# Six-axis collaborative robot arm: product brief

**Who needs it**
- Plants with 10 to 50 small assembly and machine-tending stations run by their own staff.
- Their technicians move the arms between stations and repair them. A stopped arm stops a line, so they want to change what fails with hand tools.

**Work**
- Payload 5 kg, its centre up to 90 mm from the tool face.
- Reach 800 mm from shoulder axis to wrist centre.
- Speed 180°/s at the four inner joints, 200°/s at the two wrist joints.
- Every joint turns ±360°, apart from software limits that keep the arm off itself and the table.
- Repeatability ±0.03 mm.
- Two shifts a day.

**Size and mass**
- At most 28 kg, so that two people can move it.
- Parked upright between machines: at most 290 mm wide.
- Foot within a 180 mm circle, supply connection excepted.

**Fits to**
- Table: six M6 threads, 12 mm deep, on a 140 mm circle; two 6 mm pins opposite each other on a 142 mm circle.
- Tools: ISO 9409-1-50-4-M6 face, and a 12-pole M12 socket with 24 V.
- Supply: 48 V DC from a separate cabinet, about 180 W in a typical cycle.

**Surroundings and safety**
- Indoors, 5 to 40 °C, dust and splashes: IP54. No fan.
- Works beside people without a fence, to ISO 10218-1. Nothing outside that can snag.
- Holds its pose when power fails.

**Repair**
- A failed circuit board is changed with the joints left together.
- A failed joint drive is changed in the plant's workshop, and its wearing parts can be bought singly.

**Volume and cost**
- 1,000 arms a year.
- Works cost at most €7,000 an arm, without cabinet.

# The design

# From 5 kg at 800 mm to an arm

## What the stretched arm asks of each joint
The worst static case is the arm level, with the payload 90 mm beyond the tool face. The tool face lies 155 mm past the wrist axis.

- J2, shoulder: the payload gives 5 × 9.81 × 1.045 = 51 Nm. The links beyond it, about 13.7 kg with their centre 0.49 m out, add 66 Nm. Total 117 Nm.
- J3, elbow: 5 × 9.81 × 0.665 = 33 Nm, plus about 21 Nm of links. Total 54 Nm.
- J5, wrist: 5 × 9.81 × 0.245 = 12.0 Nm, plus about 1.8 Nm. Total 13.8 Nm.

The link masses are estimates until castings are weighed. More than half of J2's load is the arm itself, so mass far out decides the drives.

## Three elbows instead of six barrels

| Choice | Taken | Weighed | Why it loses |
|---|---|---|---|
| Housings | three, each with two crossing axes | six single-axis housings | three more castings, and no shared board and opening for each pair of axes |
| Drive sizes | three, each used twice | one large size throughout | wrist and elbow drives grow by 3.9 and 2.3 kg; J2 needs about 156 Nm |
| Gear | strain-wave, 101 turns to one | planetary | 3 arc minutes of backlash is 0.8 mm at 955 mm |
| Cables | through hollow shafts | outside, in a hose | it snags, and winds up over ±360° |
| Links | both on the left | forearm on the right | 177 + 121.5 = 298.5 mm wide, over the 290 allowed |

Axes J1, J4 and J6 lie on one line when the arm stands upright. The upper arm runs beside that line. The forearm starts on it at J4 and curves out to J5's mouth, which gives it a J shape. Links are 380 and 420 mm between axes, 800 mm in all.

## Drives matched in pairs

| | J1, J2 | J3, J4 | J5, J6 |
|---|---|---|---|
| Gear size | 25 | 20 | 14 |
| Rated / peak, Nm | 120 / 200 | 60 / 105 | 14 / 36 |
| Worst static load, Nm | 117 | 54 | 13.8 |
| Motor, W | 500 | 270 | 100 |
| Brake at the joint, Nm | 202 | 101 | 30 |

Rated torque is the gear's permissible average, which suits two-shift duty better than its peak. The wrist's margin is thin. Yet a size 20 drive at J5 alone adds 0.84 kg at 0.8 m, or 6.6 Nm, and takes J2 past 120 Nm. I keep size 14.

At 180°/s the large motor runs at 3,030 rpm, where 500 W is 1.58 Nm. J2 needs 117 / 101 = 1.16 Nm before losses, so the gear must be at least 74 % efficient.

J1 has no gravity torque on a level table, but takes the tilting load and the inertia of the whole arm. J4 and J6 see less than their partners. Crossed roller bearings in the gears take the tilting loads; J1's can reach J2's peak of 200 Nm, which has yet to be checked against the bearing's permissible moment.

## One stack round a hole
Each drive is one unit, built and run in on the bench. A sleeve holds the stator, a bearing plate closes it and centres the gear, and brake and encoders sit behind. Only stator and magnets are glued; gear, brake, seals and bearings can be bought and changed.

A fixed-length tube turns with the output inside the rotor. It keeps the cables off a shaft at 3,000 rpm and carries the output's angle back to a second encoder. That encoder matters: 0.08 mm of room on the wave generator's flats leaves 0.5 to 1.2 arc minutes at the joints. One step of its 20 bits is 2π × 955 / 2²⁰ = 0.006 mm at the tool face.

The large output is held by twelve M4 screws on Ø77. At 200 Nm each passes 200 / (12 × 0.0385) = 433 N by friction, which asks for 2.9 kN of preload at a coefficient of 0.15. That is 330 MPa in a class 12.9 screw.

## Hollow castings that carry and cool
The upper arm's waist is roughly a box 88 × 66 mm with 5 mm walls, section modulus about 35,000 mm³. J2's 200 Nm peak gives 6 MPa. Strength doesn't settle the wall; stiffness and a sound casting do.

Each drive board stands on a 4.76 mm aluminium plate screwed to the housing. Gap pads lead heat from the transistors into it, so the casting cools the electronics without a fan.

| Pieces | Material | Process | What it asks of the shape |
|---|---|---|---|
| Base, three housings, two links | A356 | cored sand casting, milled | nominal walls of 4 to 5 mm in housings and links, openings for cores and tools |
| Sleeves, bearing plates, bands, encoder carriers | 6061-T6 | turned, drilled | round forms, few milled features |
| Rotor shafts, output flanges | 42CrMo4 | turned; shafts ground | journals and seal tracks as plain rounds |
| Cable tubes | stainless 304 | turned from tube | one plain bore throughout |
| Caps, link covers | PC-ABS | injection moulded | 2.5 mm walls, draft |
| Tool adapter, tool head | 6061-T6 | turned, milled, anodised | standard tool face cut in one piece |
| Heat sinks, base plate | 5052-H32 | laser cut | flat |
| Face seals | NBR | moulded | one section all round |

Sand casting fits 1,000 a year and the cost aim. The shoulder housing milled from solid would start as a block of about 9 kg.

## Cables through six turning joints
The large tube has an 18 mm bore, 17 mm inside its bushes. Two 3.2 mm power wires and a 3 mm control cable lie 9.4 mm wide in it. Three harnesses run from base to shoulder, shoulder to elbow and elbow to wrist; one lead goes on to the tool head. Each is gripped on both sides of every joint, so the cores twist along the bore and no plug is pulled.

## Sealing and stopping
A rubber lip closes each joint gap. Foam seals the caps, and O-rings the base plate and tool head. Spring-applied brakes close when power fails. Either of two stop lines shuts all six. Contact is sensed from motor current and the two encoders, without a force sensor.

## Assembly and repair
1. Two finished drives go into each housing.
2. Base, shoulder, upper arm, elbow, forearm, wrist and tool adapter are screwed together from their open sides. The base is closed and bolted down before the upper arm goes on.
3. Each harness is drawn through once both its ends are joined; slit bushes and clamps close round it.
4. Each housing gets its heat sink and board as soon as both its harnesses are through. The tool head, round covers and caps come last.

A drive board comes out after two cap screws, its plugs and its own screws. For a drive, the technician takes out the board and the plate under it, draws the harness out of the joint, takes off the link and undoes the screw ring. J1's link screws are reached from below, so that repair takes the arm off the table.

## Check against the brief

| Target | Verdict |
|---|---|
| 5 kg, 90 mm out | to be tested: on estimated masses J2 holds 117 of 120 Nm and J5 13.8 of 14 Nm, too close to call before the links are weighed |
| Reach 800 mm | met, 380 + 420 |
| 180 and 200°/s | to be tested under full load; J2 depends on gear efficiency, which often falls short of 74 % near 3,000 rpm, so how long its motor can give more than 500 W has to be worked out first |
| ±360° | met by drives and bores, and by four joints within the software limits; open at J5, which may need a limit to spare fingers; missed at J3, whose limit of ±110° leaves room for a hand and so stops it sooner than keeping the arm off itself would. Does the work allow that? Harness life to be tested |
| ±0.03 mm | to be tested; 0.5 arc minutes at J2 is 0.14 mm at the tool face, and only the monitor reads the output encoder that shows it, so the monitor must be made to pass that angle to the controller |
| Two-shift duty | to be tested; stretched work leaves little average torque for acceleration |
| 28 kg | 25 kg estimated, to be weighed |
| 290 mm wide | met, 259 mm |
| Foot in 180 mm | met, about 160 mm over the connector's boss |
| Table, tool face, socket, 48 V | fits met, though the head's four screw bores nick the tool face's Ø63 rim; the 48 and 24 V circuits to be tested |
| 180 W; 5 to 40 °C without fan | power missed: 4 A at 48 V for the motors alone is already 192 W, and 0.6 A each for control and brakes make it 5.2 × 48 = 250 W. May the cabinet supply that, or should the cycle run slower? Cooling without a fan to be tested |
| IP54 | to be tested |
| ISO 10218-1, contact sensing | to be tested, with J3's overrun at its limit and the contact force on an arm or a hand beside the elbow housing; J3's limit leaves a hand 104 mm where the links overlap, but the stop's performance level is not validated. The folded tool head passes the forearm with about 23 mm between them, and its socket with about 8 mm, under the 25 mm that ISO 13854 asks for a finger, so J5 needs a limit too or the forearm a deeper hollow |
| Nothing to snag | missed at the tool socket, which stands 16 mm proud of the head; none of the arm's cables runs outside. In work the tool's plug stands out farther still, so a sloping guard on the head must rise level with an angled plug and leave room to screw it in; whether J5 can still fold it past the forearm is to be checked |
| Holds without power | met on catalogue brake torque; closing time to be tested |
| Board and drive repair | met by layout for drives, drive boards and tool board; missed for the encoders' reading boards, which can need their drive taken out. They must come out through the cap's opening; the room for that has to be worked out, and may cost mass that J2 can hardly spare |
| €7,000 | not costed; served by paired drive sizes, one board for two axes and sand castings |

Weak spots that stay open: the thin margins at J2 and J5, where links heavier than estimated must be lightened or the drives enlarged, and repeatability that rests on the output encoders. The forearm's back also overlaps the upper arm sideways, and a full fold of J3 would crush a hand between them. The controller therefore stops J3 at ±110°, and the monitor on the elbow's board enforces that limit for itself, braking early enough for the arm to rest within it. The links then stand 70° apart. Their overlap begins about 160 mm from J3's axis, where 160 × sin 70° = 150 mm, less 46 mm for half the upper arm's width, leaves 104 mm. ISO 13854 asks 100 mm for a hand. The 120 mm that it asks for an arm are there only from (120 + 46) / sin 70° = 177 mm outward.

The price is reach close to the shoulder: the wrist centre stays √(380² + 420² − 2 × 380 × 420 × cos 70°) = 460 mm away from it. Nearer to J3 than those 177 mm an arm can still be squeezed, and in the notch beside the elbow housing no stop leaves room even for a hand, so in both places the contact force itself must prove harmless.

The model below has neither the socket's guard nor the way out for the reading boards yet, and its J3 and J5 still turn ±360°. All this holds up its release: people work within reach of the socket, the elbow and the wrist, and the boards' way out may alter the castings.

design.py (build123d, millimetres) builds the pieces and their assembly, and ends with product, the parts list, where each made piece names the folder of its shop programs. Part 1 of 3:

FILE: design.py
"""Six-axis collaborative arm, 5 kg at 800 mm: three two-axis housings, two bowed links, six strain-wave drives."""
import math
from collections import defaultdict
from functools import cache
from types import SimpleNamespace

from build123d import *


class Sizes(SimpleNamespace):
    """The named sizes of one member of a family of pieces."""
    __hash__ = object.__hash__


def sin(degrees):
    return math.sin(math.radians(degrees))


def cos(degrees):
    return math.cos(math.radians(degrees))


def tan(degrees):
    return math.tan(math.radians(degrees))


# ---------------------------------------------------------------- Axes
J2_HEIGHT = 220
UPPER_ARM_LENGTH = 380
FOREARM_LENGTH = 420
JOINT_RANGE = 360
PAYLOAD, PAYLOAD_OFFSET = 5, 90  # kg, with its centre at most so far from the tool face
GEAR_RATIO = 101  # a 100:1 gear whose flexspline is held and whose rigid ring turns

# ---------------------------------------------------------------- Fasteners and fits
PITCH = {2.5: 0.45, 3: 0.5, 4: 0.7, 6: 1, 12: 1}
CLEARANCE = {2.5: 2.9, 3: 3.4, 4: 4.5, 6: 6.6}
HEAD = {2.5: 4.5, 3: 5.5, 4: 7, 6: 10}
KEY = {2.5: 2, 3: 2.5, 4: 3, 6: 5}
DRILL_POINT = 118
LEAD_IN = 0.4
EDGE_BREAK = 0.3  # on cut edges that a hand meets
PILOT_PLAY = 0.03  # off the diameter of the drives' spigots
CLOSE_PLAY = 0.01  # of the gear's pilot, the front bearing and the wave generator, which so runs within 0.03
FLAT_PLAY = 0.08  # off the width across the rotor's flats; the output's encoder takes up the 0.5 to 1.2 minutes of arc that it leaves at the joint
BEARING_PRESS, TUBE_PRESS = 0.01, 0.05  # the thin tube gives a little, so it grips over the whole tolerance
TRACK_RELIEF = 0.05  # the front bearing passes over the lip seal's track without touching it
BAND_PRESS = 0.1
DOWEL, DOWEL_LENGTH, DOWEL_PROUD, DOWEL_ANGLE, DOWEL_HOLE = 3, 6, 3, 90, 4.5  # one clocks each housing face, each output and the tool head
KEEPER, KEEPER_ANGLES, KEEPER_SINK = 2.5, (0, 180), 2.8  # two screws hold gear and output flange until the screw rings are in
POST_ANGLES, LEAD_ANGLES, BRAKE_ANGLES = (0, 120, 240), (60, 180), (30, 150, 270)  # the encoder's posts, the leads and the brake's screws
READER_POST, POST_THREAD = 10, 5
SET_SCREW, SET_SCREW_LENGTH = 2.5, 3  # they hold both encoder rings
WINDOW, WINDOW_LENGTH = 6.35, 18.5  # in the sleeve's floor; it passes the motor's plug, 11.8 x 5.4
CARRIER, CARRIER_RIM, CARRIER_NOTCH, CARRIER_SCREW = 5, 1.2, 19.05, 12
BUSH_WALL, BUSH_LENGTH, BUSH_FLANGE = 0.5, 3.5, 0.8
BOARD = 1.6
SPRING_ROOM, BEARING_LIP = 1.5, 1.5  # the rear rotor bearing floats on its spring, and the front one lies on a lip
SNAP_PLAY = 0.1  # a snap ring's groove is so much wider than the ring
PLATE_SPIGOT, GEAR_PILOT = 2, 2  # bearing plate into sleeve; the flexspline's diaphragm lies so far behind its flange, and as far from the plate
PILOT_RIM = 1.5  # width and height of the plate's rim that centres the flexspline
NOSE_ANGLE, TRACK_OVERRUN, NOSE_ROOM = 20, 1.2, 0.6  # the shaft's lead-in cone to ISO 6194-1 begins so far past the second seal's lip, and ends so far from the flange
CORD, GROOVE, GROOVE_DEPTH = 1.2, 1.6, 0.95  # O-rings between metal faces: gears, output flanges, base plate and tool head
SEAL_GROOVE, SEAL_GROOVE_DEPTH, LEDGE_PLAY = 1.8, 3, 0.15  # a face seal sits between gear and band, on a ledge of the band that so nearly meets the gear
SEAL_BODY, SEAL_BEAD = 1.7, 0.5  # its body, and the bead round it that the groove squeezes
SEAL_STRETCH, SEAL_PRELOAD = 1.5, 0.9  # its bore is so much under the gear, and its lip so much longer than the gap
LIP_WIDTH, LIP_ROOM, LIP_INSET, LIP_LEAN = 0.9, 1.8, 0.3, 25  # the lip folds outward between body and link, and runs about 3 beyond the gear
BRAKE_FLOAT = 0.3  # the disc slides so far each way on its flats
OUTPUT_SKIRT = 1.5  # the output flange's pilot round the rigid ring

# ---------------------------------------------------------------- Drives
# Heights run along the joint from the housing's mouth toward the link. Band and gap are seen
LARGE = Sizes(
    size=25, band_d=119, band=15.5, link_face=18,
    gear_d=110, gear_pilot_d=88, cup_d=62, spline_d=85, output_d=90, boss_d=40, boss=7.5, oring_r=(46.1, 33.6),
    flange=5, plate=9, flex=12, ring=28, spline=41, output=48, web=56,
    ring_pcd=102, output_pcd=77, count=12, screw=4, ring_screw=35, output_screw=25, keeper_screw=25,
    sleeve_d=92, collar=13, motor_d=85, motor_bore=52, stack=26, coil=6, floor=6,
    bearing=(30, 42, 7), bearing_name="deep groove ball bearing 6806-2Z 30 x 42 x 7", seal=(30, 45, 5), nose_seal=(26, 34, 4), nose_tip=23.5,
    rotor_seat=36, shaft_bore=22.5, brake_flats=27, cam_flats=27, tube=(21, 18), tube_seat_d=20, tube_bearing=(25, 32, 4), tube_bearing_name="6705",
    brake_d=70, brake=15, post_pcd=54, post=3, brake_screw=20, encoder_d=45, lead_r=38.5, motor_lead=4,
    watts=500, brake_nm=2, rated=120, peak=200, speed=180, gear_grams=1440, motor_grams=860, brake_grams=380)
MEDIUM = Sizes(
    size=20, band_d=98, band=13, link_face=15.5,
    gear_d=90, gear_pilot_d=70, cup_d=50, spline_d=70, output_d=75, boss_d=32, boss=6.5, oring_r=(37.1, 27.1),
    flange=4, plate=7.5, flex=10, ring=24, spline=34, output=40, web=47,
    ring_pcd=84, output_pcd=62, count=12, screw=3, ring_screw=30, output_screw=20, keeper_screw=20,
    sleeve_d=76, collar=11, motor_d=68, motor_bore=43, stack=18, coil=5, floor=5.5,
    bearing=(25, 37, 7), bearing_name="BEARING 6805", seal=(25, 40, 5), nose_seal=(22, 28, 4), nose_tip=19.5,
    rotor_seat=30, shaft_bore=18.5, brake_flats=22, cam_flats=22.6, tube=(17, 14), tube_seat_d=16, tube_bearing=(20, 27, 4), tube_bearing_name="6704",
    brake_d=60, brake=15, post_pcd=54, post=3, brake_screw=20, encoder_d=41, lead_r=32.2, motor_lead=3.2,
    watts=270, brake_nm=1, rated=60, peak=105, speed=180, gear_grams=890, motor_grams=400, brake_grams=260)
SMALL = Sizes(
    size=14, band_d=77, band=10.5, link_face=13,
    gear_d=70, gear_pilot_d=50, cup_d=35, spline_d=50, output_d=55, boss_d=24, boss=5.5, oring_r=(27.1, 19.1),
    flange=3.5, plate=6.5, flex=9, ring=20, spline=29, output=34, web=40,
    ring_pcd=64, output_pcd=44, count=8, screw=3, ring_screw=25, output_screw=16, keeper_screw=16,
    sleeve_d=57, collar=11, motor_d=50, motor_bore=31, stack=13, coil=4, floor=4.5,
    bearing=(17, 26, 5), bearing_name="BEARING 6803", seal=(17, 28, 5), nose_seal=(15, 21, 3), nose_tip=13,
    rotor_seat=22, shaft_bore=12.5, brake_flats=15, cam_flats=15.4, tube=(11.5, 9), tube_seat_d=10.8, tube_bearing=(15, 21, 4), tube_bearing_name="6702",
    brake_d=44, brake=12, post_pcd=38.5, post=2.5, brake_screw=16, encoder_d=32, lead_r=23.5, motor_lead=2.5,
    watts=100, brake_nm=0.3, rated=14, peak=36, speed=200, gear_grams=450, motor_grams=150, brake_grams=110)
DRIVES = (LARGE, MEDIUM, SMALL)

for d in DRIVES:  # heights that follow from the stack
    d.flange_d = d.gear_d + 1
    d.plate_foot = d.flange - PLATE_SPIGOT
    d.front_bearing = d.plate_foot + BEARING_LIP
    d.bearing_top = d.front_bearing + d.bearing[2]
    d.seal_seat = d.bearing_top + 3
    d.plate_top = d.seal_seat + d.seal[2] + 0.5
    d.stack_top = d.plate_foot - 1 - d.coil
    d.stack_foot = d.stack_top - d.stack
    d.rear_bearing = d.stack_foot - d.coil - 1.5  # its front face, level with the sleeve's floor
    d.back = d.rear_bearing - d.floor
    d.spring = d.rear_bearing - d.bearing[2] - SPRING_ROOM
    d.rear_boss_d = d.bearing[1] + 5
    d.brake_back = d.back - d.brake
    d.tail = d.brake_back - 5
    d.reader = d.brake_back - READER_POST
    d.carrier = d.reader - BOARD
    d.carrier_r = d.post_pcd / 2 + 3.5 + CARRIER_RIM
    d.notch_r = d.tube_bearing[1] / 2 + 1.5 + CARRIER_NOTCH / 2
    d.window_r = d.lead_r + d.motor_lead / 2 + 0.3 - WINDOW / 2
    d.tube_end = d.carrier - CARRIER - 3.5
    d.tube_top = d.output + d.boss
    d.recess = d.spline + d.nose_seal[2] + 0.5  # the floor of the second seal's seat in the output flange
    d.track_end = d.recess - d.nose_seal[2] + 1 + TRACK_OVERRUN
    d.nose = d.track_end + (d.nose_seal[0] - d.nose_tip) / 2 / tan(NOSE_ANGLE)
    d.tube_shoulder = round(d.nose + NOSE_ROOM, 1)
    d.plate_boss_d = d.seal[1] + 4
    d.ledge = d.band - SEAL_GROOVE_DEPTH
    d.shaft_end_d = d.bearing[0] - 1
    d.cam, d.cam_top = d.ring + 1, d.spline - 2.5
    d.ring_angles = [(k + 0.5) * 360 / d.count for k in range(d.count)]
    d.mouth_thread = d.ring_screw - d.ring + 1

# ---------------------------------------------------------------- Housings and caps
# Origin where the two axes cross, the barrel's mouth toward -x, the leg toward -z. Walls, lugs
SHOULDER = Sizes(name="Shoulder", drive=LARGE, radius=58.3, mouth=70, leg=130, swell=5, strip=(32.5, 40.5), seam=33, lean=29, wall=5, lug=6,
                 end=79, end_radius=56, end_drop=2, round=6, cap_screw=53, sink_screw=50, leg_level=-34, cap_floor=56, pocket=7, open_pocket=True, pin_angles=(90, 225, 315))
ELBOW = Sizes(name="Elbow", drive=MEDIUM, radius=47.8, mouth=65, leg=110, swell=4.5, strip=(25, 32), seam=29, lean=32.5, wall=4.5, lug=6,
              end=72.5, end_radius=47, end_drop=0, round=5, cap_screw=43, sink_screw=40, leg_level=-33, cap_floor=50, pocket=5, open_pocket=True, pin_angles=(90, 225, 315))
WRIST = Sizes(name="Wrist", drive=SMALL, radius=37.3, mouth=54, leg=85, swell=3, strip=(17, 25), seam=25.5, lean=34, wall=4, lug=5,
              end=63, end_radius=36.5, end_drop=0, round=4, cap_screw=27, sink_screw=29, leg_level=-17.5, cap_floor=49, pocket=3.3, open_pocket=False, pin_angles=(60, 120, 270))
HOUSINGS = (SHOULDER, ELBOW, WRIST)
PANEL_STEP, STRIP_EDGE = 1, 0.62  # the side panels stand proud of the crotches, by two short steps with a strip between
CAP_END_LEAN, CAP_PROUD = 3.5, 0.4
SHELL_WALL, SHELL_DRAFT, WELL_WALL, WELL_RIB = 2.5, 1.5, 2, 1  # caps and covers
SHELL_ROUND, POCKET_ROUND = SHELL_WALL / 2, WELL_WALL / 2  # in their inside corners, and round the floors of the open screw pockets
CAP_POST, CAP_SPOT = 30, 7.5  # standoffs from lugs in the housing carry the cap's screws
LUG_WIDTH, LUG_EDGE, LUG_STOCK, LUG_ROUND = 22, 4.5, 2.5, 4  # the same lugs carry the heat sink
SINK, SINK_GAP, SINK_SCREW_SPREAD, SINK_SCREW_LENGTH = 4.76, 5, 7, 10  # the board stands over it on standoffs and gap pads
CAP_PIN, CAP_PIN_PLAY, CAP_PIN_DEPTH, CAP_PIN_INSET = 3, 0.2, 3, 6.5  # three pins locate each cap and bottom in their holes
CAP_RIB, RIB_DRAFT, PIN_PAD, PIN_PAD_LENGTH = 1.2, 0.5, 7.5, 8
GASKET, GASKET_GAP, GASKET_WIDTH = 1.5, 1, 4  # self-adhesive closed-cell EPDM foam
LID_SCREW, LID_SCREW_LENGTH, LID_THREAD = 3, 8, 7

# ---------------------------------------------------------------- Links
# Hubs, in their drive's heights: radii at the joint, half way and at the end; then the chamfered top and the cover
J2_HUB = Sizes(name="Shoulder", drive=LARGE, radii=(59.5, 58.4, 55.5), end=84, top=87, top_r=53, cover_r=51, cover_top=107, bevel=5, screw_r=40)
J3_HUB = Sizes(name="Elbow", drive=MEDIUM, radii=(49, 47.9, 45), end=67, top=70, top_r=43.2, cover_r=41.5, cover_top=87.5, bevel=6, screw_r=30)
J5_HUB = Sizes(name="Wrist", drive=SMALL, radii=(38.8, 37.9, 36.5), end=53, top=55, top_r=35.6, cover_r=34, cover_top=66, bevel=4, screw_r=25)
HUBS = (J2_HUB, J3_HUB, J5_HUB)
COVER_SINK, COVER_PLAY, COVER_LEDGE, COVER_WELL = 1.5, 0.2, 5, 3.3
COVER_CORD, COVER_GROOVE, COVER_GROOVE_DEPTH = 2, 2, 1.4  # sponge cord, soft enough for two screws
COVER_ANGLES = (90, 270)
COVER_RIB = 7.5  # width of the ribs that take a cover's screws
GATE_ROOM, GATE_NOTCH, GATE_ANGLES = 0.7, 14.29, (0, 180)  # a notch in the seat's wall clears the stub of the cover's gate, either way round
RELIEF_SLOPE = 0.6  # the link's back is scooped round each cover
LINK_WALL, WEB_PAD, GEAR_ROOM = 5, 1.5, 0.75
# Upper arm above J2: height
UPPER_ARM_ROWS = (
    (0, -171, -165, -151, -85, 58.9, 12), (32, -173.5, -167.5, -155, -86, 56.4, 12), (63, -174.5, -168.5, -158, -89, 53.2, 12),
    (92, -174, -168, -158, -93.5, 50.2, 11.5), (122, -172.5, -166.5, -158, -95.5, 47.6, 11), (170, -170, -164.5, -156, -96, 45, 11),
    (215, -166.5, -161, -153, -94.5, 44, 10.5), (260, -162, -157, -148, -92.5, 44.2, 10), (297, -158, -152.5, -142.5, -89.5, 45.2, 10),
    (326, -153.5, -148, -137.5, -83.5, 46.3, 10), (353, -149.5, -144, -133, -79, 47.4, 10), (380, -146, -140.5, -129, -77.5, 48.4, 10))
UPPER_ARM_TAPER, FRONT_BEVEL, FRONT_CROWN = 4, 7, 1.5
# Forearm above J4's mouth: height
FOREARM_ROWS = (
    (15.5, -50, -17, -12, 50, 1.5, 1.5), (29, -66, -44, -39, 50, 2, 1.8), (46, -82, -66, -62, 49.9, 2.5, 2.2), (73, -98, -85.5, -81.5, 48.6, 3, 2.6),
    (95, -107, -96, -92.5, 45.6, 3.3, 3), (117, -113, -104.5, -101, 41.4, 3.5, 3.5), (144, -118.5, -110.5, -106.5, 37, 3.7, 4.2), (175, -121, -115, -110, 34, 3.8, 5),
    (215, -121.5, -118, -112, 33, 3.8, 6), (255, -121, -118, -112, 35.2, 3.8, 6), (283, -120, -117, -109, 37.6, 3.8, 6), (310, -119, -116, -105, 39.7, 3.7, 6))
FOREARM_FOOT_R = 50
FOREARM_SWEEP = ((58, 63), (20, 68), (0, 73), (-16, 80), (-30, 90), (-43, 102), (-53, 117), (-61, 138), (-67, 164), (-71.5, 197), (-73.5, 230), (-72, 255), (-67.5, 273), (-64.5, 292), (-64, 320))  # the hollow of the J: x, height
FOREARM_ROUND = 5
FOREARM_CROWN = 3.6  # crown on the hollow of the J
FOOT_COVER_R, FOOT_COVER_SEAT, FOOT_OPENING_R, FOOT_SCREW_R = 40, 59, 36.5, 32  # flush lid over J4's screw ring
FOOT_ANGLES = (60, 300)  # its screws fit one way round only
PULLER, PULLER_THREAD = 4, 5  # a blind thread in its middle takes a screw to pull it out by
FOOT_TAPE, FOOT_GAP, FOOT_DRAFT = (3, 4.5), 1.8, 0.7  # foam tape round its upper edge seals it in the bore

# ---------------------------------------------------------------- Base
BASE_TOP = J2_HEIGHT - SHOULDER.leg - LARGE.link_face
BASE_FOOT = ((78, 0), (77, 23), (74.5, 28))
BASE_WAIST = (64.3, 47)
BOLT, BOLT_LENGTH, BOLT_PCD, BOLT_COUNT = 6, 20, 140, 6
WASHER, BOLT_SEAT_WIDTH = (6.4, 12, 1.6), 14.29  # ISO 7089, 300 HV; each lies flush in a milled seat that is left bare of paint
SEAT_BREAK = 7  # degrees of each seat's outer edge are broken, as far as the cutter clears its sides
POCKET_FLOOR, POCKET_R, POCKET_FLARE = 10, 8.3, 42
POCKET_BEVEL_R, POCKET_BEVEL = 45, ((80, 12), (69.5, 28), (62.2, 47), (59.9, 70))  # a wide scoop bevels each pocket's edge: its radius; radius and height of its back
FOOT_RELIEF, FOOT_PAD = 1.5, 30
BASE_ROOM_R, BASE_DRAFT = 55, 2
BASE_PLATE_R, BASE_PLATE, BASE_PLATE_SEAT, BASE_GROOVE_R = 65, 1.52, 5, 57.6
BASE_PLATE_SCREW_R, BASE_PLATE_ANGLES = 61, (30, 90, 150, 210, 255, 285, 330)  # clear of the bolt pockets and the connector's hole
BASE_PIN, BASE_PIN_R, BASE_PIN_ANGLES, BASE_PIN_DEPTH = 6, 71, (30, 210), 9.5
PORT_FACE, PORT_HEIGHT, PORT_WIDTH, PORT_SHOULDER, PORT_TOP = 76, 22, 51, 38, 44
PORT_HOLE, PORT_SCREWS = 22, (39, 24)
CONNECTOR_FLANGE, CONNECTOR_SHELL, CONNECTOR_NOSE = (47, 32, 4), (30, 26), 19
CONNECTOR_COLLAR, CONNECTOR_NECK, NOSE_FOOT, NOSE_BEVEL = (30, 35), 8, (25, 23), 3  # the collar that carries the levers, and the bevel round the nose
CONNECTOR_FACE, CONNECTOR_LENGTH, INSERT_D, INSERT_TAIL = 38, 49, 18, 12

# ---------------------------------------------------------------- Tool head, in J6's heights
ADAPTER_CONE = ((38.8, 13, EDGE_BREAK), (38.8, 14), (41.3, 20.5), (41.8, 20.5, EDGE_BREAK), (43.7, 29, EDGE_BREAK))
HEAD_R, TRIM_TOP, HEAD_TOP, TOOL_FACE = 44, 34, 63, 70
HEAD_PILOT_R, HEAD_ROOM_R, HEAD_LEDGE, HEAD_RECESS = 39, 28, 55, (17, 57.5)
HEAD_GROOVE_R, HEAD_PLAY, TRIM_PLAY = 30.1, 0.1, 0.15
# Tool face to ISO 9409-1-50-4-M6
TOOL_RIM_D, TOOL_RECESS_D, TOOL_RECESS, TOOL_PCD, TOOL_SCREW, TOOL_THREAD, TOOL_PIN, TOOL_PIN_DEPTH, TOOL_PIN_ANGLE = 63, 31.5, 6, 50, 6, 9, 6, 7, 90
TOOL_ANGLES = (45, 135, 225, 315)
HEAD_SCREW, HEAD_SCREW_LENGTH, HEAD_SCREW_R, HEAD_SCREW_SEAT, HEAD_SCREW_BORE = 4, 25, 34, 58, 7.6
PORT_THREAD, PORT_LEVEL, PORT_SEAT, PORT_SPOT = 12, 48, 42.5, 20  # M12 x 1 for the socket and the button
TOOL_BOARD_R, TOOL_BOARD_SCREW_R, TOOL_BOARD_ANGLES = 26.5, 20.5, (22.5, 112.5, 202.5, 292.5)
TOOL_FOIL, FOIL_R, FOIL_HOLE = 0.5, 27.5, 3  # insulates the board's back from the head

# ---------------------------------------------------------------- Drive boards
# Seen from the cap, with the leg below. Notches (x, y, radius) pass the leads; the harness comes through the middle. Plugs: x, y, angle
# Pad: the gap pad under a bridge, from and to along its plug's angle, and its width. Sink: the corners of the heat sink above and below its bar
LARGE_BOARD = Sizes(name="Large", radius=40, flats=38, hole=16, post=3, posts=((21, 27), (-21, 27), (-27, -19), (27, -19)), notches=((0, -41, 13), (33, 20, 9)),
                    pad=(-9, 13, 18), sink=(((26, 32), (23, 11)), ((33, -11), (33, -24), (12, -24))),
                    plugs={"barrel motor": (20, -2, 0), "leg motor": (-20, -2, 180), "barrel power": (-8, 29, 0), "leg power": (-19, -27.5, -35), "leg feed": (18.5, -29, 180),
                           "barrel bus": (7, 28, 0), "leg bus": (-28, 14, 90), "barrel brake": (28, -11, 0), "leg brake": (-28, -11, 0),
                           "barrel encoder": (28.5, -1.5, 90), "leg encoder": (16.5, -13, 0)})
SMALL_BOARD = Sizes(name="Small", radius=32, flats=30, hole=10, post=2.5, posts=((0, 27.5), (-24, -13), (24, -13)),
                    notches=((0, -31, 11), (0, -19, 4.5), (22, 20, 8), (29, 0, 6), (-29, 0, 6)),
                    pad=(-6.5, 10, 12), sink=(((5.5, 32), (5.5, 11)), ((29, -11), (29, -18), (10, -18))),
                    plugs={"barrel motor": (14.5, 3, -90), "leg motor": (-14.5, 3, -90), "barrel feed": (-25, 10, 90), "leg tool": (-14.5, -4, 0), "barrel bus": (9.5, 20.5, 90),
                           "barrel brake": (14.5, -4, 0), "leg brake": (-15, -21.5, 0), "barrel encoder": (0, -10, 0), "leg encoder": (15.5, -21, 0)})
SHOULDER.board, ELBOW.board, WRIST.board = LARGE_BOARD, LARGE_BOARD, SMALL_BOARD
PLUG_SIZES = {"power": (14, 5), "feed": (11, 2.5), "motor": (14, 0)}  # mated height, and pitch of the two poles
SIGNAL_PLUG_HEIGHT, SIDE_PLUG_HEIGHT = 9.5, 4.4
TOOL_PLUGS = {"harness": (0, 16), "socket": (12, 0), "button": (-12, 0)}
# How far each lead runs straight on out of its drive, then its corners in the housing
SHOULDER.ways = {"barrel motor": (33,), "barrel brake": (21, (23, 33, 14)), "barrel encoder": (5, (18, 28, 14)),
                 "leg motor": (37,), "leg brake": (39,), "leg encoder": (18,)}
ELBOW.ways = {"barrel motor": (33,), "barrel brake": (9, (15, 35, 15)), "barrel encoder": (3, (24, 30, 13)),
              "leg motor": (34,), "leg brake": (15,), "leg encoder": (9,)}
WRIST.ways = {"barrel motor": (14, (37, 20, 19)), "barrel brake": (17, (20, 23, 14)), "barrel encoder": (3, (27, 17, 16)),
              "leg motor": (42,), "leg brake": (12,), "leg encoder": (10, (34, 8, -31))}
# Service loops that cross others stand higher, by plug and pole
SHOULDER.lifts = {"leg power +": 9, "leg power -": 17, "leg bus": 11, "leg motor": 2}
ELBOW.lifts = {"barrel power -": 4, "leg feed +": 12, "leg feed -": 18, "leg bus": 7, "leg encoder": 13}
WRIST.lifts = {"barrel feed -": 4}

# ---------------------------------------------------------------- Harnesses
# Two power wires with the control cable between them; the tool lead has no power wires. Each is gripped on both sides of every joint
MAIN_HARNESS = Sizes(name="Main", clamp="Cable clamp", wire=3.2, cable=3, grommet=16)
FOREARM_HARNESS = Sizes(name="Forearm", clamp="Forearm cable clamp", wire=1.5, cable=3, grommet=12)
TOOL_HARNESS = Sizes(name="Tool", clamp="Tool cable clamp", wire=0, cable=2.6, grommet=12)
HARNESSES = (MAIN_HARNESS, FOREARM_HARNESS, TOOL_HARNESS)
SHOULDER.harnesses, ELBOW.harnesses, WRIST.harnesses = (MAIN_HARNESS, MAIN_HARNESS), (MAIN_HARNESS, FOREARM_HARNESS), (FOREARM_HARNESS, TOOL_HARNESS)  # barrel, leg
GROMMET_WIDTH, GROMMET_HEAD, GROMMET_BEAD = 9, 1.2, 0.5  # in the heat sinks
CLAMP_OFFSET, CLAMP_MIDDLE, CLAMP_EAR, CLAMP_LENGTH = 11, 4.5, 3, 7  # on the links' webs
# The way that the harness leaves the axis, the clamp's distance along it, and its standoff
J1_CLAMP = Sizes(drive=LARGE, harness=MAIN_HARNESS, angle=270, reach=27, post=8)
J2_CLAMP = Sizes(drive=LARGE, harness=MAIN_HARNESS, angle=0, reach=27, post=8)
J3_CLAMP = Sizes(drive=MEDIUM, harness=MAIN_HARNESS, angle=0, reach=19.5, post=8)
J4_CLAMP = Sizes(drive=MEDIUM, harness=FOREARM_HARNESS, angle=0, reach=19.5, post=5)
J5_CLAMP = Sizes(drive=SMALL, harness=FOREARM_HARNESS, angle=0, reach=13, post=5)
J6_CLAMP = Sizes(drive=SMALL, harness=TOOL_HARNESS, angle=90, reach=10.5, post=0)
J2_HUB.clamp, J3_HUB.clamp, J5_HUB.clamp = J2_CLAMP, J3_CLAMP, J5_CLAMP
BEND = 3.05  # cable bends, in diameters
CONTACT_SPREAD, POWER_CONTACT_RISE, BUS_CONTACT_DROP = 6, 2, 5  # in the base connector's insert

# ---------------------------------------------------------------- Where the links stand
FLIP = Rot(180, 0, 0)
BASE_AT = Pos(0, 0, BOLT_LENGTH - POCKET_FLOOR)  # the tips of the bolts are lowest
SHOULDER.at = BASE_AT * Pos(0, 0, J2_HEIGHT)
ELBOW.at = SHOULDER.at * Pos(0, 0, UPPER_ARM_LENGTH) * FLIP
WRIST.at = SHOULDER.at * Pos(0, 0, UPPER_ARM_LENGTH + FOREARM_LENGTH) * FLIP
for h in HOUSINGS:
    h.barrel = Plane((-h.mouth, 0, 0), x_dir=(0, 0, 1), z_dir=(-1, 0, 0)).location
    h.foot = Plane((0, 0, -h.leg), x_dir=(-1, 0, 0), z_dir=(0, 0, -1)).location
    h.seam_plane = Plane((h.seam, 0, 0), x_dir=(0, 1, 0), z_dir=(cos(h.lean), 0, sin(h.lean)))
    h.lug_face = h.cap_floor - SHELL_WALL - CAP_POST
    h.sink_at = Plane((h.lug_face, 0, 0), x_dir=(0, 1, 0), z_dir=(1, 0, 0)).location
    h.board_at = h.sink_at * Pos(0, 0, SINK + SINK_GAP)
UPPER_ARM_AT = SHOULDER.at
FOREARM_AT = SHOULDER.at * Pos(0, 0, UPPER_ARM_LENGTH + ELBOW.leg)
J1_AT, J2_AT = SHOULDER.at * SHOULDER.foot, SHOULDER.at * SHOULDER.barrel
J3_AT, J4_AT = ELBOW.at * ELBOW.barrel, ELBOW.at * ELBOW.foot
J5_AT, J6_AT = WRIST.at * WRIST.barrel, WRIST.at * WRIST.foot
J2_HUB.at, J3_HUB.at = UPPER_ARM_AT.inverse() * J2_AT, UPPER_ARM_AT.inverse() * J3_AT
J5_HUB.at, FOOT_AT = FOREARM_AT.inverse() * J5_AT, FOREARM_AT.inverse() * J4_AT
PORT_AT = Plane((0, -PORT_FACE, PORT_HEIGHT), x_dir=(1, 0, 0), z_dir=(0, -1, 0)).location
BASE_JOINT_AT = BASE_AT.inverse() * J1_AT
for c in (J1_CLAMP, J2_CLAMP, J3_CLAMP, J4_CLAMP, J5_CLAMP, J6_CLAMP):  # in its joint's frame
    c.at = Rot(0, 0, c.angle - 90) * Pos(CLAMP_OFFSET, c.reach, c.drive.web)
    c.height = c.drive.web + c.post + CLAMP_MIDDLE


# ================================================================ Features that many pieces share
def polar(radius, angle, z=0):
    return radius * cos(angle), radius * sin(angle), z


def circle_of(radius, angles, z=0):
    return [polar(radius, a, z) for a in angles]


def chamfered(profile):
    """A half section (r, z) or (r, z, chamfer) as a plain polygon."""
    points = []
    for before, corner, after in zip(profile[-1:] + profile[:-1], profile, profile[1:] + profile[:1]):
        for other in (before, after) if len(corner) > 2 else (None,):
            share = corner[2] / math.dist(corner[:2], other[:2]) if other else 0
            points.append(tuple(c + (o - c) * share for c, o in zip(corner[:2], other or corner)))
    return points


def turned(profile):
    """A half section revolved about z."""
    with BuildPart() as body:
        with BuildSketch(Plane.XZ):
            Polygon(*chamfered(profile), align=None)
        revolve(axis=Axis.Z)
    return body.part


def ring(bore, outside, low, high, edge=0):
    corners = [(bore / 2, low), (outside / 2, low), (outside / 2, high), (bore / 2, high)]
    return turned([(*c, edge) if edge and c[0] else c for c in corners])


def point_of(diameter):
    return diameter / 2 / tan(DRILL_POINT / 2)


def drilled_depth(size, thread):
    return thread + 3 * PITCH[size]


@cache
def tapped(size, thread):
    """A blind tapped hole that runs down from z = 0."""
    core, depth = size - PITCH[size], drilled_depth(size, thread)
    return turned([(0, 0), (size / 2, 0), (size / 2, -thread), (core / 2, -thread), (core / 2, -depth), (0, -depth - point_of(core))])


@cache
def reamed(size, depth):
    """A blind dowel hole that runs down from z = 0; its drill is 0.2 smaller and goes 0.6 further."""
    r = size / 2
    return turned([(0, 0), (r, 0), (r, -depth), (r - 0.1, -depth), (r - 0.1, -depth - 0.6), (0, -depth - 0.6 - point_of(size - 0.2))])


def groove(radius, face):
    """For an O-ring between metal faces; it runs down from z = face."""
    return ring(2 * radius - GROOVE, 2 * radius + GROOVE, face - GROOVE_DEPTH, face)


def snap_section(diameter):
    """Thickness and width of a snap ring without lugs, and the depth of its groove."""
    return (1.5, 2.3, 0.5) if diameter > 28 else (1.2, 1.75, 0.4)


def snap_groove(diameter, foot, in_bore=False):
    """The diameter of a snap ring's groove, and its lower and upper flank."""
    thickness, _, depth = snap_section(diameter)
    return diameter + (2 if in_bore else -2) * depth, foot, foot + thickness + SNAP_PLAY


def frames_on(at, points, turn=Location()):
    return [at * Pos(p) * turn for p in points]


def curve(points):
    return Edge.make_spline(points, parameters=list(range(len(points))))


def flipped(points, sx, sy):
    return [(sx * x, sy * y, z) for x, y, z in points]


# ================================================================ Drive: made pieces
def sleeve_profile(d):
    rim, body, bore, seat = (d.flange_d + BAND_PRESS) / 2, (d.sleeve_d - PILOT_PLAY) / 2, d.motor_d / 2, d.bearing[1] / 2
    boss, end = (d.rear_boss_d - PILOT_PLAY) / 2, d.spring - BEARING_LIP
    return [(bore, d.flange, LEAD_IN), (rim, d.flange, LEAD_IN), (rim, 0, LEAD_IN), (body, 0), (body, -d.collar), (body - 0.5, -d.collar - 1),
            (body - 0.5, d.back, LEAD_IN), (boss, d.back), (boss, end, LEAD_IN), (seat - 2, end), (seat - 2, d.spring), (seat, d.spring),
            (seat, d.rear_bearing, LEAD_IN), (bore - 1, d.rear_bearing), (bore - 1, d.stack_foot), (bore, d.stack_foot)]


@cache
def make_sleeve(d):
    """The cup that holds the stator and the rear bearing, with the brake on its back."""
    with BuildPart() as sleeve:
        add(turned(sleeve_profile(d)))
        for size, angles in ((CLEARANCE[d.screw], d.ring_angles), (KEEPER, KEEPER_ANGLES), (DOWEL, [DOWEL_ANGLE])):
            with Locations(*circle_of(d.ring_pcd / 2, angles, d.flange)):
                Hole(size / 2, d.flange)
        with Locations(*circle_of(d.post_pcd / 2, BRAKE_ANGLES, (d.back + d.rear_bearing) / 2)):
            Cylinder(d.post / 2, d.floor, mode=Mode.SUBTRACT)
        with BuildSketch(Plane.XY.offset(d.back)):
            for angle in LEAD_ANGLES:
                with Locations(polar(d.window_r, angle)):
                    SlotOverall(WINDOW_LENGTH, WINDOW, rotation=angle + 90)
        extrude(amount=d.stack_foot - d.back, mode=Mode.SUBTRACT)
    return sleeve.part


def plate_profile(d):
    seat, seal, spigot, pilot = (d.bearing[1] + CLOSE_PLAY) / 2, d.seal[1] / 2, (d.motor_d - PILOT_PLAY) / 2, (d.gear_pilot_d - CLOSE_PLAY) / 2
    lip, boss, top = d.bearing[1] / 2 - BEARING_LIP, d.plate_boss_d / 2, d.plate + PILOT_RIM
    return [(seal, d.plate_top, LEAD_IN), (boss, d.plate_top, LEAD_IN), (boss, top), (pilot, top, 0.2), (pilot, d.plate), (d.gear_d / 2, d.plate, LEAD_IN),
            (d.gear_d / 2, d.flange, LEAD_IN), (spigot, d.flange), (spigot, d.plate_foot, LEAD_IN), (lip, d.plate_foot, 0.3), (lip, d.front_bearing),
            (seat, d.front_bearing), (seat, d.seal_seat, LEAD_IN), (seal, d.seal_seat)]


def plate_groove(d):
    return snap_groove(d.bearing[1], d.bearing_top, in_bore=True)


def plate_relief(d):
    """Inner and outer diameter, floor and top of the room in which the flexspline's diaphragm flexes."""
    return d.plate_boss_d, d.gear_pilot_d - 2 * PILOT_RIM, d.plate, d.plate + PILOT_RIM


@cache
def make_bearing_plate(d):
    """Closes the sleeve and centres the gear. It holds the front bearing between a lip and a snap ring, and the first lip seal."""
    with BuildPart() as plate:
        add(turned(plate_profile(d)))
        add(ring(*plate_relief(d)), mode=Mode.SUBTRACT)
        add(ring(0, *plate_groove(d)), mode=Mode.SUBTRACT)
        add(groove(d.oring_r[0], d.plate), mode=Mode.SUBTRACT)
        for size, angles in ((d.screw, d.ring_angles), (KEEPER, KEEPER_ANGLES)):
            with Locations(*circle_of(d.ring_pcd / 2, angles, d.plate)):
                Hole(CLEARANCE[size] / 2)
    return plate.part


def shaft_rounds(d):
    """Diameter, foot and top of the ground rounds: second seal's track, wave generator's seat, first seal's track and both journals."""
    journal, shoulder = d.bearing[0] + BEARING_PRESS, d.spline - 0.2
    return [(d.nose_seal[0], shoulder, d.track_end), (d.shaft_end_d - CLOSE_PLAY, d.cam, shoulder), (d.bearing[0] - TRACK_RELIEF, d.bearing_top, d.cam),
            (journal, d.front_bearing, d.bearing_top), (journal, d.rear_bearing - d.bearing[2] - 0.5, d.rear_bearing)]


def shaft_cone(d, stock=0):
    """The ground lead-in that opens the second seal's lip, from the tip to the track."""
    return [(d.nose_tip / 2 + stock, d.nose), (d.nose_seal[0] / 2 + stock, d.track_end)]


def shaft_profile(d, stock=0):
    """With stock: as turned, before it is ground."""
    bore, end, seat = d.shaft_bore / 2, (d.shaft_end_d - PILOT_PLAY) / 2, d.rotor_seat / 2 - 0.02
    (nose, shoulder), (cam, _), (track, _), _, (journal, rear) = [(size / 2 + stock, foot) for size, foot, _ in shaft_rounds(d)]
    return [(bore, d.nose, (d.nose_tip - d.shaft_bore) / 5), *shaft_cone(d, stock), (nose, shoulder), (cam, shoulder, 0.2 + stock / 3), (cam, d.cam), (track, d.cam, 0.2 + stock / 3),
            (track, d.bearing_top), (journal, d.bearing_top), (journal, d.front_bearing), (seat, d.front_bearing),
            (seat, d.stack_top + 1.5), (seat + 1, d.stack_top + 1.5), (seat + 1, d.stack_top), (seat, d.stack_top), (seat, d.rear_bearing, 0.3),
            (journal, d.rear_bearing), (journal, rear, 0.3 + stock), (end, rear), (end, d.tail, 0.3), (bore, d.tail, 0.3)]


def shaft_flats(d):
    """Size across, lower and upper end of the flats for the brake disc and for the wave generator."""
    return (d.brake_flats, d.tail, d.spring - BEARING_LIP - 1), (d.cam_flats, d.cam, d.nose)


def shaft_grooves(d):
    """For the snap rings in front of the bearing and of the wave generator, which take the gear's thrust."""
    return snap_groove(d.bearing[0], d.bearing_top), snap_groove(d.shaft_end_d, d.cam_top)


@cache
def make_rotor_shaft(d):
    with BuildPart() as shaft:
        add(turned(shaft_profile(d)))
        for floor, low, high in shaft_grooves(d):
            add(ring(floor, d.rotor_seat, low, high), mode=Mode.SUBTRACT)
        for across, low, high in shaft_flats(d):
            with Locations(*[(0, side * (across - FLAT_PLAY + d.shaft_end_d) / 2, (low + high) / 2) for side in (1, -1)]):
                Box(d.shaft_end_d, d.shaft_end_d, high - low, mode=Mode.SUBTRACT)
    return shaft.part


def output_profile(d):
    bore, seal, rim, boss, skirt = d.tube_seat_d / 2, d.nose_seal[1] / 2, d.output_d / 2, (d.boss_d - PILOT_PLAY) / 2, d.spline - OUTPUT_SKIRT
    room = d.nose_seal[0] / 2 + 1
    return [(bore, d.tube_top, 0.3), (boss, d.tube_top, LEAD_IN), (boss, d.output), (rim, d.output, LEAD_IN), (rim, skirt, LEAD_IN), (d.spline_d / 2, skirt, 0.3),
            (d.spline_d / 2, d.spline), (seal, d.spline, LEAD_IN), (seal, d.recess), (room, d.recess), (room, d.tube_shoulder), (bore, d.tube_shoulder, 0.2)]


@cache
def make_output_flange(d):
    """Lies between the rigid ring and the link, centres both, and carries the cable tube. Its lip seal and O-ring shut the grease in."""
    with BuildPart() as flange:
        add(turned(output_profile(d)))
        add(groove(d.oring_r[1], d.spline + GROOVE_DEPTH), mode=Mode.SUBTRACT)
        with Locations(*circle_of(d.output_pcd / 2, d.ring_angles, d.output)):
            Hole(CLEARANCE[d.screw] / 2)
        with Locations(*circle_of(d.output_pcd / 2, KEEPER_ANGLES, d.output)):
            CounterBoreHole(CLEARANCE[KEEPER] / 2, HEAD[KEEPER] / 2 + 0.25, KEEPER_SINK)
        with Locations(polar(d.output_pcd / 2, DOWEL_ANGLE, d.output)):
            add(reamed(DOWEL, DOWEL_LENGTH - DOWEL_PROUD), mode=Mode.SUBTRACT)
    return flange.part


def tube_profile(d):
    outside, bore, front, rear = d.tube[0] / 2, d.tube[1] / 2, (d.tube_seat_d + TUBE_PRESS) / 2, (d.tube_seat_d - PILOT_PLAY) / 2
    return [(bore, d.tube_top, 0.3), (front, d.tube_top, 0.3), (front, d.tube_shoulder), (outside, d.tube_shoulder), (outside, d.tail - 1),
            (rear, d.tail - 1), (rear, d.tube_end, 0.3), (bore, d.tube_end, 0.3)]


@cache
def make_cable_tube(d):
    """Turns with the output, keeps the harness off the rotor, and brings the output's angle back to the encoder."""
    return turned(tube_profile(d))


def carrier_profile(d):
    seat, pilot, back = (d.tube_bearing[1] + CLOSE_PLAY) / 2, d.carrier_r - CARRIER_RIM, d.carrier - CARRIER
    lip, floor = d.tube_bearing[1] / 2 - 1, d.carrier - d.tube_bearing[2]
    return [(seat, d.carrier, 0.3), (pilot, d.carrier), (pilot, d.carrier + 1, 0.3), (d.carrier_r, d.carrier + 1, 0.3), (d.carrier_r, back, LEAD_IN),
            (lip, back, 0.3), (lip, floor), (seat, floor)]


@cache
def make_encoder_carrier(d):
    """Centres the reader and the bearing of the output's encoder ring on each other; the leads pass its notches."""
    with BuildPart() as carrier:
        add(turned(carrier_profile(d)))
        with BuildSketch(Plane.XY.offset(d.carrier)):
            for angle in LEAD_ANGLES:
                with Locations(polar(d.notch_r + 10, angle)):
                    SlotCenterToCenter(20, CARRIER_NOTCH, rotation=angle)
            with Locations(*circle_of(d.post_pcd / 2, POST_ANGLES)):
                Circle(CLEARANCE[d.post] / 2)
        extrude(amount=CARRIER, both=True, mode=Mode.SUBTRACT)
    return carrier.part


def band_profile(d):
    wall, ledge, seat = d.gear_d / 2 + SEAL_GROOVE, d.gear_d / 2 + LEDGE_PLAY, d.flange_d / 2
    return [(wall, d.band, LEAD_IN), (d.band_d / 2, d.band, LEAD_IN), (d.band_d / 2, 0, LEAD_IN), (seat, 0, LEAD_IN), (seat, d.flange + 0.3), (ledge, d.flange + 1),
            (ledge, d.ledge), (wall, d.ledge)]


@cache
def make_band(d):
    """Pressed on the sleeve's flange. With the gear it makes the face seal's groove."""
    return turned(band_profile(d))


def face_seal_profile(d):
    """Drawn free: its back and outside as far as the bead's crest, then the lip and the bore."""
    bore, front, tip = (d.gear_d - SEAL_STRETCH) / 2, d.link_face - LIP_ROOM, d.link_face + SEAL_PRELOAD
    outside, root, crest = bore + SEAL_BODY, bore + LIP_INSET, d.ledge + SEAL_GROOVE_DEPTH / 2
    end = root + (tip - front) * tan(LIP_LEAN)
    return [(bore, d.ledge), (outside, d.ledge), (outside, crest - 1), (outside + SEAL_BEAD, crest), (outside, crest + SEAL_BEAD), (outside, front),
            (root + LIP_WIDTH, front), (end + LIP_WIDTH, tip), (end, tip), (root, front), (bore, front)]


@cache
def make_face_seal(d):
    """Stretched over the gear and pushed home in its groove; its greased lip runs on the link."""
    return turned(face_seal_profile(d))


# ================================================================ Drive: bought pieces
def gear_holes(d):
    """The screw ring and the two keepers, through flexspline flange and outer ring."""
    with BuildPart() as holes:
        for size, angles in ((d.screw, d.ring_angles), (KEEPER, KEEPER_ANGLES)):
            with Locations(*circle_of(d.ring_pcd / 2, angles, d.ring / 2)):
                Cylinder(CLEARANCE[size] / 2, d.ring + 2)
        with Locations(*circle_of(d.ring_pcd / 2, KEEPER_ANGLES, d.keeper_screw + 0.5)):
            Cylinder(HEAD[KEEPER] / 2 + 0.15, d.ring, align=(Align.CENTER, Align.CENTER, Align.MIN))
    return holes.part


@cache
def make_flexspline(d):
    cup, pilot = d.cup_d / 2, d.gear_pilot_d / 2
    with BuildPart() as hat:
        add(turned([(cup - 0.5, d.spline - 1), (cup, d.spline - 1), (cup, d.flex + 1), (cup + 1, d.flex), (d.gear_d / 2, d.flex), (d.gear_d / 2, d.plate, 0.3),
                    (pilot, d.plate, 0.1), (pilot, d.plate + GEAR_PILOT), (cup + 0.5, d.plate + GEAR_PILOT), (cup - 0.5, d.flex + 0.7)]))
        add(gear_holes(d), mode=Mode.SUBTRACT)
    return hat.part


def raceway(d, gap):
    """The line between the rings of the crossed roller bearing, from the bottom up."""
    r, middle = d.spline_d / 2 + 1 + gap, (d.flex + d.ring) / 2
    return [(r, middle - 2.5), (r + 2.5, middle), (r, middle + 2.5)]


@cache
def make_outer_ring(d):
    race = raceway(d, 0.05)
    with BuildPart() as outer:
        add(turned([(d.gear_d / 2, d.ring, 0.3), (d.gear_d / 2, d.flex), (race[0][0], d.flex), *race, (race[0][0], d.ring)]))
        add(gear_holes(d), mode=Mode.SUBTRACT)
    return outer.part


@cache
def make_inner_ring(d):
    race, bore = raceway(d, 0), d.cup_d / 2 + 2
    return turned([(bore, d.cam), (bore, d.flex + 0.8), (race[0][0], d.flex + 0.8), *race, (race[0][0], d.cam, 0.3)])


def spline_holes(d):
    return [(size, at) for size, angles in ((d.screw, d.ring_angles), (KEEPER, KEEPER_ANGLES)) for at in circle_of(d.output_pcd / 2, angles, d.spline)]


@cache
def make_rigid_ring(d):
    with BuildPart() as spline:
        add(ring(d.cup_d + 0.2, d.spline_d - PILOT_PLAY, d.cam, d.spline, LEAD_IN))
        for size, at in spline_holes(d):
            with Locations(at):
                Hole(size / 2)
    return spline.part


def flatted_bore(d, across):
    with BuildPart() as bore:
        Cylinder(d.shaft_end_d / 2, 200)
        Box(d.shaft_end_d + 2, across, 200, mode=Mode.INTERSECT)
    return bore.part


@cache
def make_wave_generator(d):
    """The cam, recessed for its snap ring, with its thin ball bearing."""
    rim, top, recess = d.cup_d / 2 - 0.55, d.cam_top + 1, d.shaft_end_d / 2 + 3
    a, b = 0.78 * rim, 0.93 * rim
    with BuildPart() as cam:
        add(turned([(0, d.cam_top), (recess, d.cam_top), (recess, top), (a, top), (a, top - 1), (b, top - 1), (b, top), (rim, top, 0.3),
                    (rim, d.cam, 0.3), (b, d.cam), (b, d.cam + 1), (a, d.cam + 1), (a, d.cam), (0, d.cam)]))
        add(flatted_bore(d, d.cam_flats), mode=Mode.SUBTRACT)
    return cam.part


@cache
def make_stator(d):
    """Laminated stack with potted end windings."""
    r, bore = d.motor_d / 2, d.motor_bore / 2
    top, foot = d.stack_top + d.coil, d.stack_foot - d.coil
    return turned([(bore, d.stack_top), (bore + 1.5, d.stack_top), (bore + 1.5, top, 1), (r - 1.5, top, 1), (r - 1.5, d.stack_top), (r - 0.02, d.stack_top),
                   (r - 0.02, d.stack_foot, 0.3), (r - 1.5, d.stack_foot), (r - 1.5, foot, 1), (bore + 1.5, foot, 1), (bore + 1.5, d.stack_foot), (bore, d.stack_foot)])


@cache
def make_magnet_ring(d):
    with BuildPart() as rotor:
        add(ring(d.rotor_seat, d.motor_bore - 1, d.stack_foot, d.stack_top, 0.3))
        with Locations((0, 0, (d.stack_foot + d.stack_top) / 2)), PolarLocations(d.motor_bore / 2 - 0.5, 10):
            Box(4, 1.5, d.stack, mode=Mode.SUBTRACT)
    return rotor.part


@cache
def make_bearing_inner(bore, outside, width):
    return ring(bore, bore + 0.32 * (outside - bore), 0, width, 0.3 if width > 4 else 0.2)


@cache
def make_bearing_outer(bore, outside, width):
    """Outer ring, with balls and shields set back from the faces."""
    race, land, edge = bore / 2 + 0.16 * (outside - bore) + 0.03, outside / 2 - 0.16 * (outside - bore), 0.3 if width > 4 else 0.2
    return turned([(race, 0.3), (land, 0.3), (land, 0), (outside / 2, 0, edge), (outside / 2, width, edge), (land, width), (land, width - 0.3), (race, width - 0.3)])


@cache
def make_snap_ring(diameter, in_bore=False):
    thickness, width, _ = snap_section(diameter)
    floor = snap_groove(diameter, 0, in_bore)[0]
    with BuildPart() as snap:
        add(ring(*sorted((floor, floor + (-2 if in_bore else 2) * width)), 0, thickness))
        with Locations((0, floor / 2, thickness / 2)):
            Box(diameter / (4 if in_bore else 8), floor / 2, thickness, mode=Mode.SUBTRACT)
    return snap.part


@cache
def make_wave_spring(d):
    """Drawn as the room that it fills when pressed"""
    return ring(d.bearing[1] - 3.6, d.bearing[1] - 0.6, d.spring, d.spring + SPRING_ROOM)

@cache
def make_lip_seal(bore, outside, width):
    """Its back lies on z = 0, and its lip points up to the grease."""
    shaft, seat = bore / 2, outside / 2
    return turned([(seat, width), (seat, 0, 0.3), (shaft + 0.8, 0), (shaft, width - 1), (shaft + 0.6, width - 0.6), (shaft + 1.5, 1), (seat - 1, 1), (seat - 1, width)])


@cache
def make_cable_bush(d):
    """A slit plastic bush with a flange, sprung into each end of the tube round the harness."""
    seat, rim = d.tube[1] / 2, d.tube_seat_d / 2 + 1
    with BuildPart() as bush:
        add(turned([(seat - BUSH_WALL, -BUSH_LENGTH), (seat, -BUSH_LENGTH, 0.2), (seat, 0), (rim, 0), (rim, BUSH_FLANGE), (seat - BUSH_WALL, BUSH_FLANGE, 0.6)]))
        with Locations((0, seat, 0)):
            Box(0.4, seat, 2 * BUSH_LENGTH, mode=Mode.SUBTRACT)
    return bush.part


@cache
def make_oring(bore, cord):
    with BuildPart() as oring:
        Torus((bore + cord) / 2, cord / 2)
    return oring.part


def brake_disc_heights(d):
    return d.brake_back + 2.2, d.brake_back + 4.2


@cache
def make_brake(d):
    """Coil body, springs, armature and cover plate, drawn released."""
    r, pilot, hub = d.brake_d / 2, d.rear_boss_d / 2, d.shaft_end_d / 2 + 2.8
    low, high = brake_disc_heights(d)
    recess, slot = d.spring - BEARING_LIP - 0.3, d.post_pcd / 2 - 2.5
    with BuildPart() as brake:
        add(turned([(pilot, d.back, LEAD_IN), (r, d.back, LEAD_IN), (r, high + 2), (r - 0.8, high + 2), (r - 0.8, low), (r, low), (r, d.brake_back, LEAD_IN), (hub, d.brake_back),
                    (hub, low - 0.1), (slot, low - 0.1), (slot, high + 0.1), (hub, high + 0.1), (hub, recess), (pilot, recess)]))
        with Locations(*circle_of(d.post_pcd / 2, BRAKE_ANGLES, d.back)):
            Hole(CLEARANCE[d.post] / 2)
        with Locations(*circle_of(d.post_pcd / 2, POST_ANGLES, d.brake_back)):
            Cylinder(d.post / 2, 2 * (POST_THREAD + 1.5), mode=Mode.SUBTRACT)
    return brake.part


@cache
def make_brake_disc(d):
    hub, rim = d.shaft_end_d / 2 + 2.3, d.post_pcd / 2 - 3
    low, high = brake_disc_heights(d)
    foot, top = d.brake_back + BRAKE_FLOAT, shaft_flats(d)[0][2] - BRAKE_FLOAT
    with BuildPart() as disc:
        add(turned([(0, top), (hub, top), (hub, high), (rim, high), (rim, low), (hub, low), (hub, foot), (0, foot)]))
        add(flatted_bore(d, d.brake_flats), mode=Mode.SUBTRACT)
    return disc.part


def radial(radius, angle, z):
    """A frame whose z points away from the axis."""
    return Plane(polar(radius, angle, z), x_dir=(0, 0, 1), z_dir=polar(1, angle)).location


def motor_set_screw(d):
    """Where its tip bears on a flat."""
    return radial((d.brake_flats - FLAT_PLAY) / 2, 90, d.tail + 2)


def output_set_screws(d):
    """Where their tips bear on the tube."""
    return [radial((d.tube_seat_d - PILOT_PLAY) / 2, angle, d.tube_end + 2) for angle in LEAD_ANGLES]


@cache
def make_motor_encoder_ring(d):
    """A cup on the shaft's flats, which stops on the shaft's end; its magnetic track lies round the output's."""
    rim, track, face, nose, floor = d.encoder_d / 2, d.encoder_d / 2 - 3.5, d.reader + 1.5, d.shaft_end_d / 2 + 2.3, d.tail - 1
    with BuildPart() as disc:
        add(turned([(0, d.brake_back), (nose, d.brake_back), (nose, d.brake_back - 1), (rim, d.brake_back - 1), (rim, d.tail), (0, d.tail)]))
        add(flatted_bore(d, d.brake_flats), mode=Mode.SUBTRACT)
        add(turned([(d.shaft_bore / 2, d.tail), (rim, d.tail), (rim, face), (track, face), (track, floor), (d.shaft_bore / 2, floor)]))
        with Locations(motor_set_screw(d)):
            add(ring(0, SET_SCREW, 0, rim), mode=Mode.SUBTRACT)
    return disc.part


@cache
def make_output_encoder_ring(d):
    """The track is in one with a hub, whose shoulder on the bearing sets the gap of 0.5 to the sensor."""
    bore, hub, rim, face = d.tube_seat_d / 2, (d.tube_bearing[0] + BEARING_PRESS) / 2, (d.encoder_d - 8.5) / 2, d.reader + 1.5
    with BuildPart() as disc:
        add(turned([(bore, face + 2, 0.3), (rim, face + 2, 0.2), (rim, face, 0.2), (hub + 0.8, face), (hub + 0.8, d.carrier), (hub, d.carrier), (hub, d.tube_end, 0.3), (bore, d.tube_end)]))
        with Locations(*output_set_screws(d)):
            add(ring(0, SET_SCREW, -1, rim), mode=Mode.SUBTRACT)
    return disc.part


def reader_plug(d):
    return polar(d.encoder_d / 2 - 1, LEAD_ANGLES[0], d.carrier - 3)


@cache
def make_encoder_reader(d):
    """One board with a sensor over each track, and a socket on its back. The ends of its three ears fit the carrier's rim."""
    pilot = d.carrier_r - CARRIER_RIM - 0.05
    with BuildPart() as reader:
        with BuildSketch(Plane.XY.offset(d.reader)):
            Circle(d.encoder_d / 2 + 1.5)
            with PolarLocations(pilot, len(POST_ANGLES)):
                Rectangle(20, 7)
            Circle(pilot, mode=Mode.INTERSECT)
            Circle(d.tube_bearing[0] / 2 + 1.3, mode=Mode.SUBTRACT)
            with Locations(*circle_of(d.post_pcd / 2, POST_ANGLES)):
                Circle(CLEARANCE[d.post] / 2, mode=Mode.SUBTRACT)
        extrude(amount=-BOARD)
        with Locations(polar(d.encoder_d / 2 - 2, 90, d.reader + 0.5), polar(d.encoder_d / 2 - 5.8, 270, d.reader + 0.5)):
            Box(5, 2.4, 1)
        with Locations(Pos(reader_plug(d)) * Rot(0, 0, LEAD_ANGLES[0])):
            Box(3, 8, 3, align=(Align.CENTER, Align.CENTER, Align.MIN))
    return reader.part


# ================================================================ Fasteners
@cache
def make_screw(size, length):
    """ISO 4762."""
    with BuildPart() as screw:
        add(turned([(0, size), (HEAD[size] / 2, size, 0.1 * size), (HEAD[size] / 2, 0), (size / 2, 0), (size / 2, -length, 0.12 * size), (0, -length)]))
        with BuildSketch(Plane.XY.offset(size)):
            RegularPolygon(KEY[size] / 2, 6, major_radius=False)
        extrude(amount=-0.55 * size, mode=Mode.SUBTRACT)
    return screw.part


@cache
def make_button_screw(length):
    """ISO 7380, M3."""
    with BuildPart() as screw:
        add(turned([(0, 1.65), (1.3, 1.65), (2.6, 0.66), (2.85, 0.25), (2.85, 0), (1.5, 0), (1.5, -length, 0.36), (0, -length)]))
        with BuildSketch(Plane.XY.offset(1.65)):
            RegularPolygon(1, 6, major_radius=False)
        extrude(amount=-1.1, mode=Mode.SUBTRACT)
    return screw.part


@cache
def make_set_screw():
    """ISO 4026."""
    with BuildPart() as screw:
        add(turned([(0, 0), (SET_SCREW / 2, 0), (SET_SCREW / 2, -SET_SCREW_LENGTH, 0.3), (0, -SET_SCREW_LENGTH)]))
        with BuildSketch():
            RegularPolygon(0.65, 6, major_radius=False)
        extrude(amount=-1.2, mode=Mode.SUBTRACT)
    return screw.part


@cache
def make_washer():
    """ISO 7089."""
    bore, outside, thickness = WASHER
    return ring(bore, outside, 0, thickness)


@cache
def make_dowel():
    return ring(0, DOWEL, 0, DOWEL_LENGTH, 0.3)


def standoff_depth(length):
    return min(length - 1, LID_THREAD)


@cache
def make_standoff(size, length):
    """Hexagon with a stud below and a tapped hole above."""
    with BuildPart() as post:
        with BuildSketch():
            RegularPolygon(HEAD[size] / 2, 6, major_radius=False)
        extrude(amount=length)
        Cylinder(size / 2, POST_THREAD, align=(Align.CENTER, Align.CENTER, Align.MAX))
        with Locations((0, 0, length)):
            Hole(size / 2, standoff_depth(length))
    return post.part


# ================================================================ Housings
def panel_width(h, x, z, wall):
    """Half the housing's width on its side panel."""
    off = max(0, h.mouth - math.hypot(h.mouth - abs(x), h.mouth - min(-z, h.mouth)))
    swell = h.swell * (1 - (x / h.mouth) ** 2) * cos(90 * z / h.leg) ** 2 * (1 - 0.7 * (off / h.strip[0]) ** 2)
    return math.sqrt((h.radius + PANEL_STEP - wall) ** 2 - off ** 2) + swell


def tee_section(h, z, bend, wall):
    """A section round the leg at z, whose front and rear have followed the crotches through the angle bend."""
    r = h.radius - wall
    inner, outer = (s * r / h.radius for s in h.strip)

    def on_bend(off):
        return h.mouth - (h.mouth - off) * cos(bend), z + (h.mouth - off) * sin(bend)

    def panel(a, b):
        spots = [(a[0] + (b[0] - a[0]) * k / 6, a[1] + (b[1] - a[1]) * k / 6) for k in range(7)]
        return [(x, panel_width(h, x, v, wall), v) for x, v in spots]

    knee = (inner / 2 + (h.mouth - inner / 2) * (1 - cos(bend)), z + h.mouth * sin(bend))
    side, cheek = panel((-knee[0], knee[1]), knee), panel(knee, on_bend(inner))
    angles = [math.degrees(math.acos(outer / r)) * (1 - k / 4) for k in range(9)]
    crotch = [(on_bend(r * cos(a))[0], r * sin(a), on_bend(r * cos(a))[1]) for a in angles]

    def stepped(off, y, sign):
        normal = (off / r, math.sqrt(1 - (off / r) ** 2))
        x, v = on_bend(off + sign * (STRIP_EDGE * normal[1] - PANEL_STEP / 2 * normal[0]))
        return x, y - sign * (STRIP_EDGE * normal[0] + PANEL_STEP / 2 * normal[1]), v

    strip = [cheek[-1], *([] if wall else [stepped(inner, cheek[-1][1], 1), stepped(outer, crotch[0][1], -1)]), crotch[0]]
    flank = [cheek, *map(list, zip(strip, strip[1:]))]
    half = [side, *flank, crotch, *[flipped(points[::-1], 1, -1) for points in flank[::-1]]]
    return Wire([curve(flipped(points, s, s)) for s in (1, -1) for points in half])


@cache
def tee(h, wall=0):
    """The housing's skin, or the room inside it: a loft from the leg up to the barrel's axis, under a revolved top."""
    stations = [(-h.leg + (h.leg - h.mouth) * k / 4, 0) for k in range(4)] + [(-h.mouth, bend) for bend in range(0, 91, 15)]
    lower = Shell.make_loft([tee_section(h, z, bend, wall) for z, bend in stations])
    equator = next(e for e in lower.edges() if abs(e.center().Z) < 1e-3 and e.center().Y > 0)
    top = Face.revolve(equator, 180, Axis.X)
    ends = [Face(Wire([e for e in lower.edges() + top.edges() if all(abs((e @ t).dot(Vector(way)) - at) < 1e-3 for t in (0, 0.5, 1))]))
            for way, at in (((1, 0, 0), h.mouth), ((-1, 0, 0), h.mouth), ((0, 0, -1), h.leg))]
    return Solid(Shell([*lower.faces(), top, *ends])).fix()
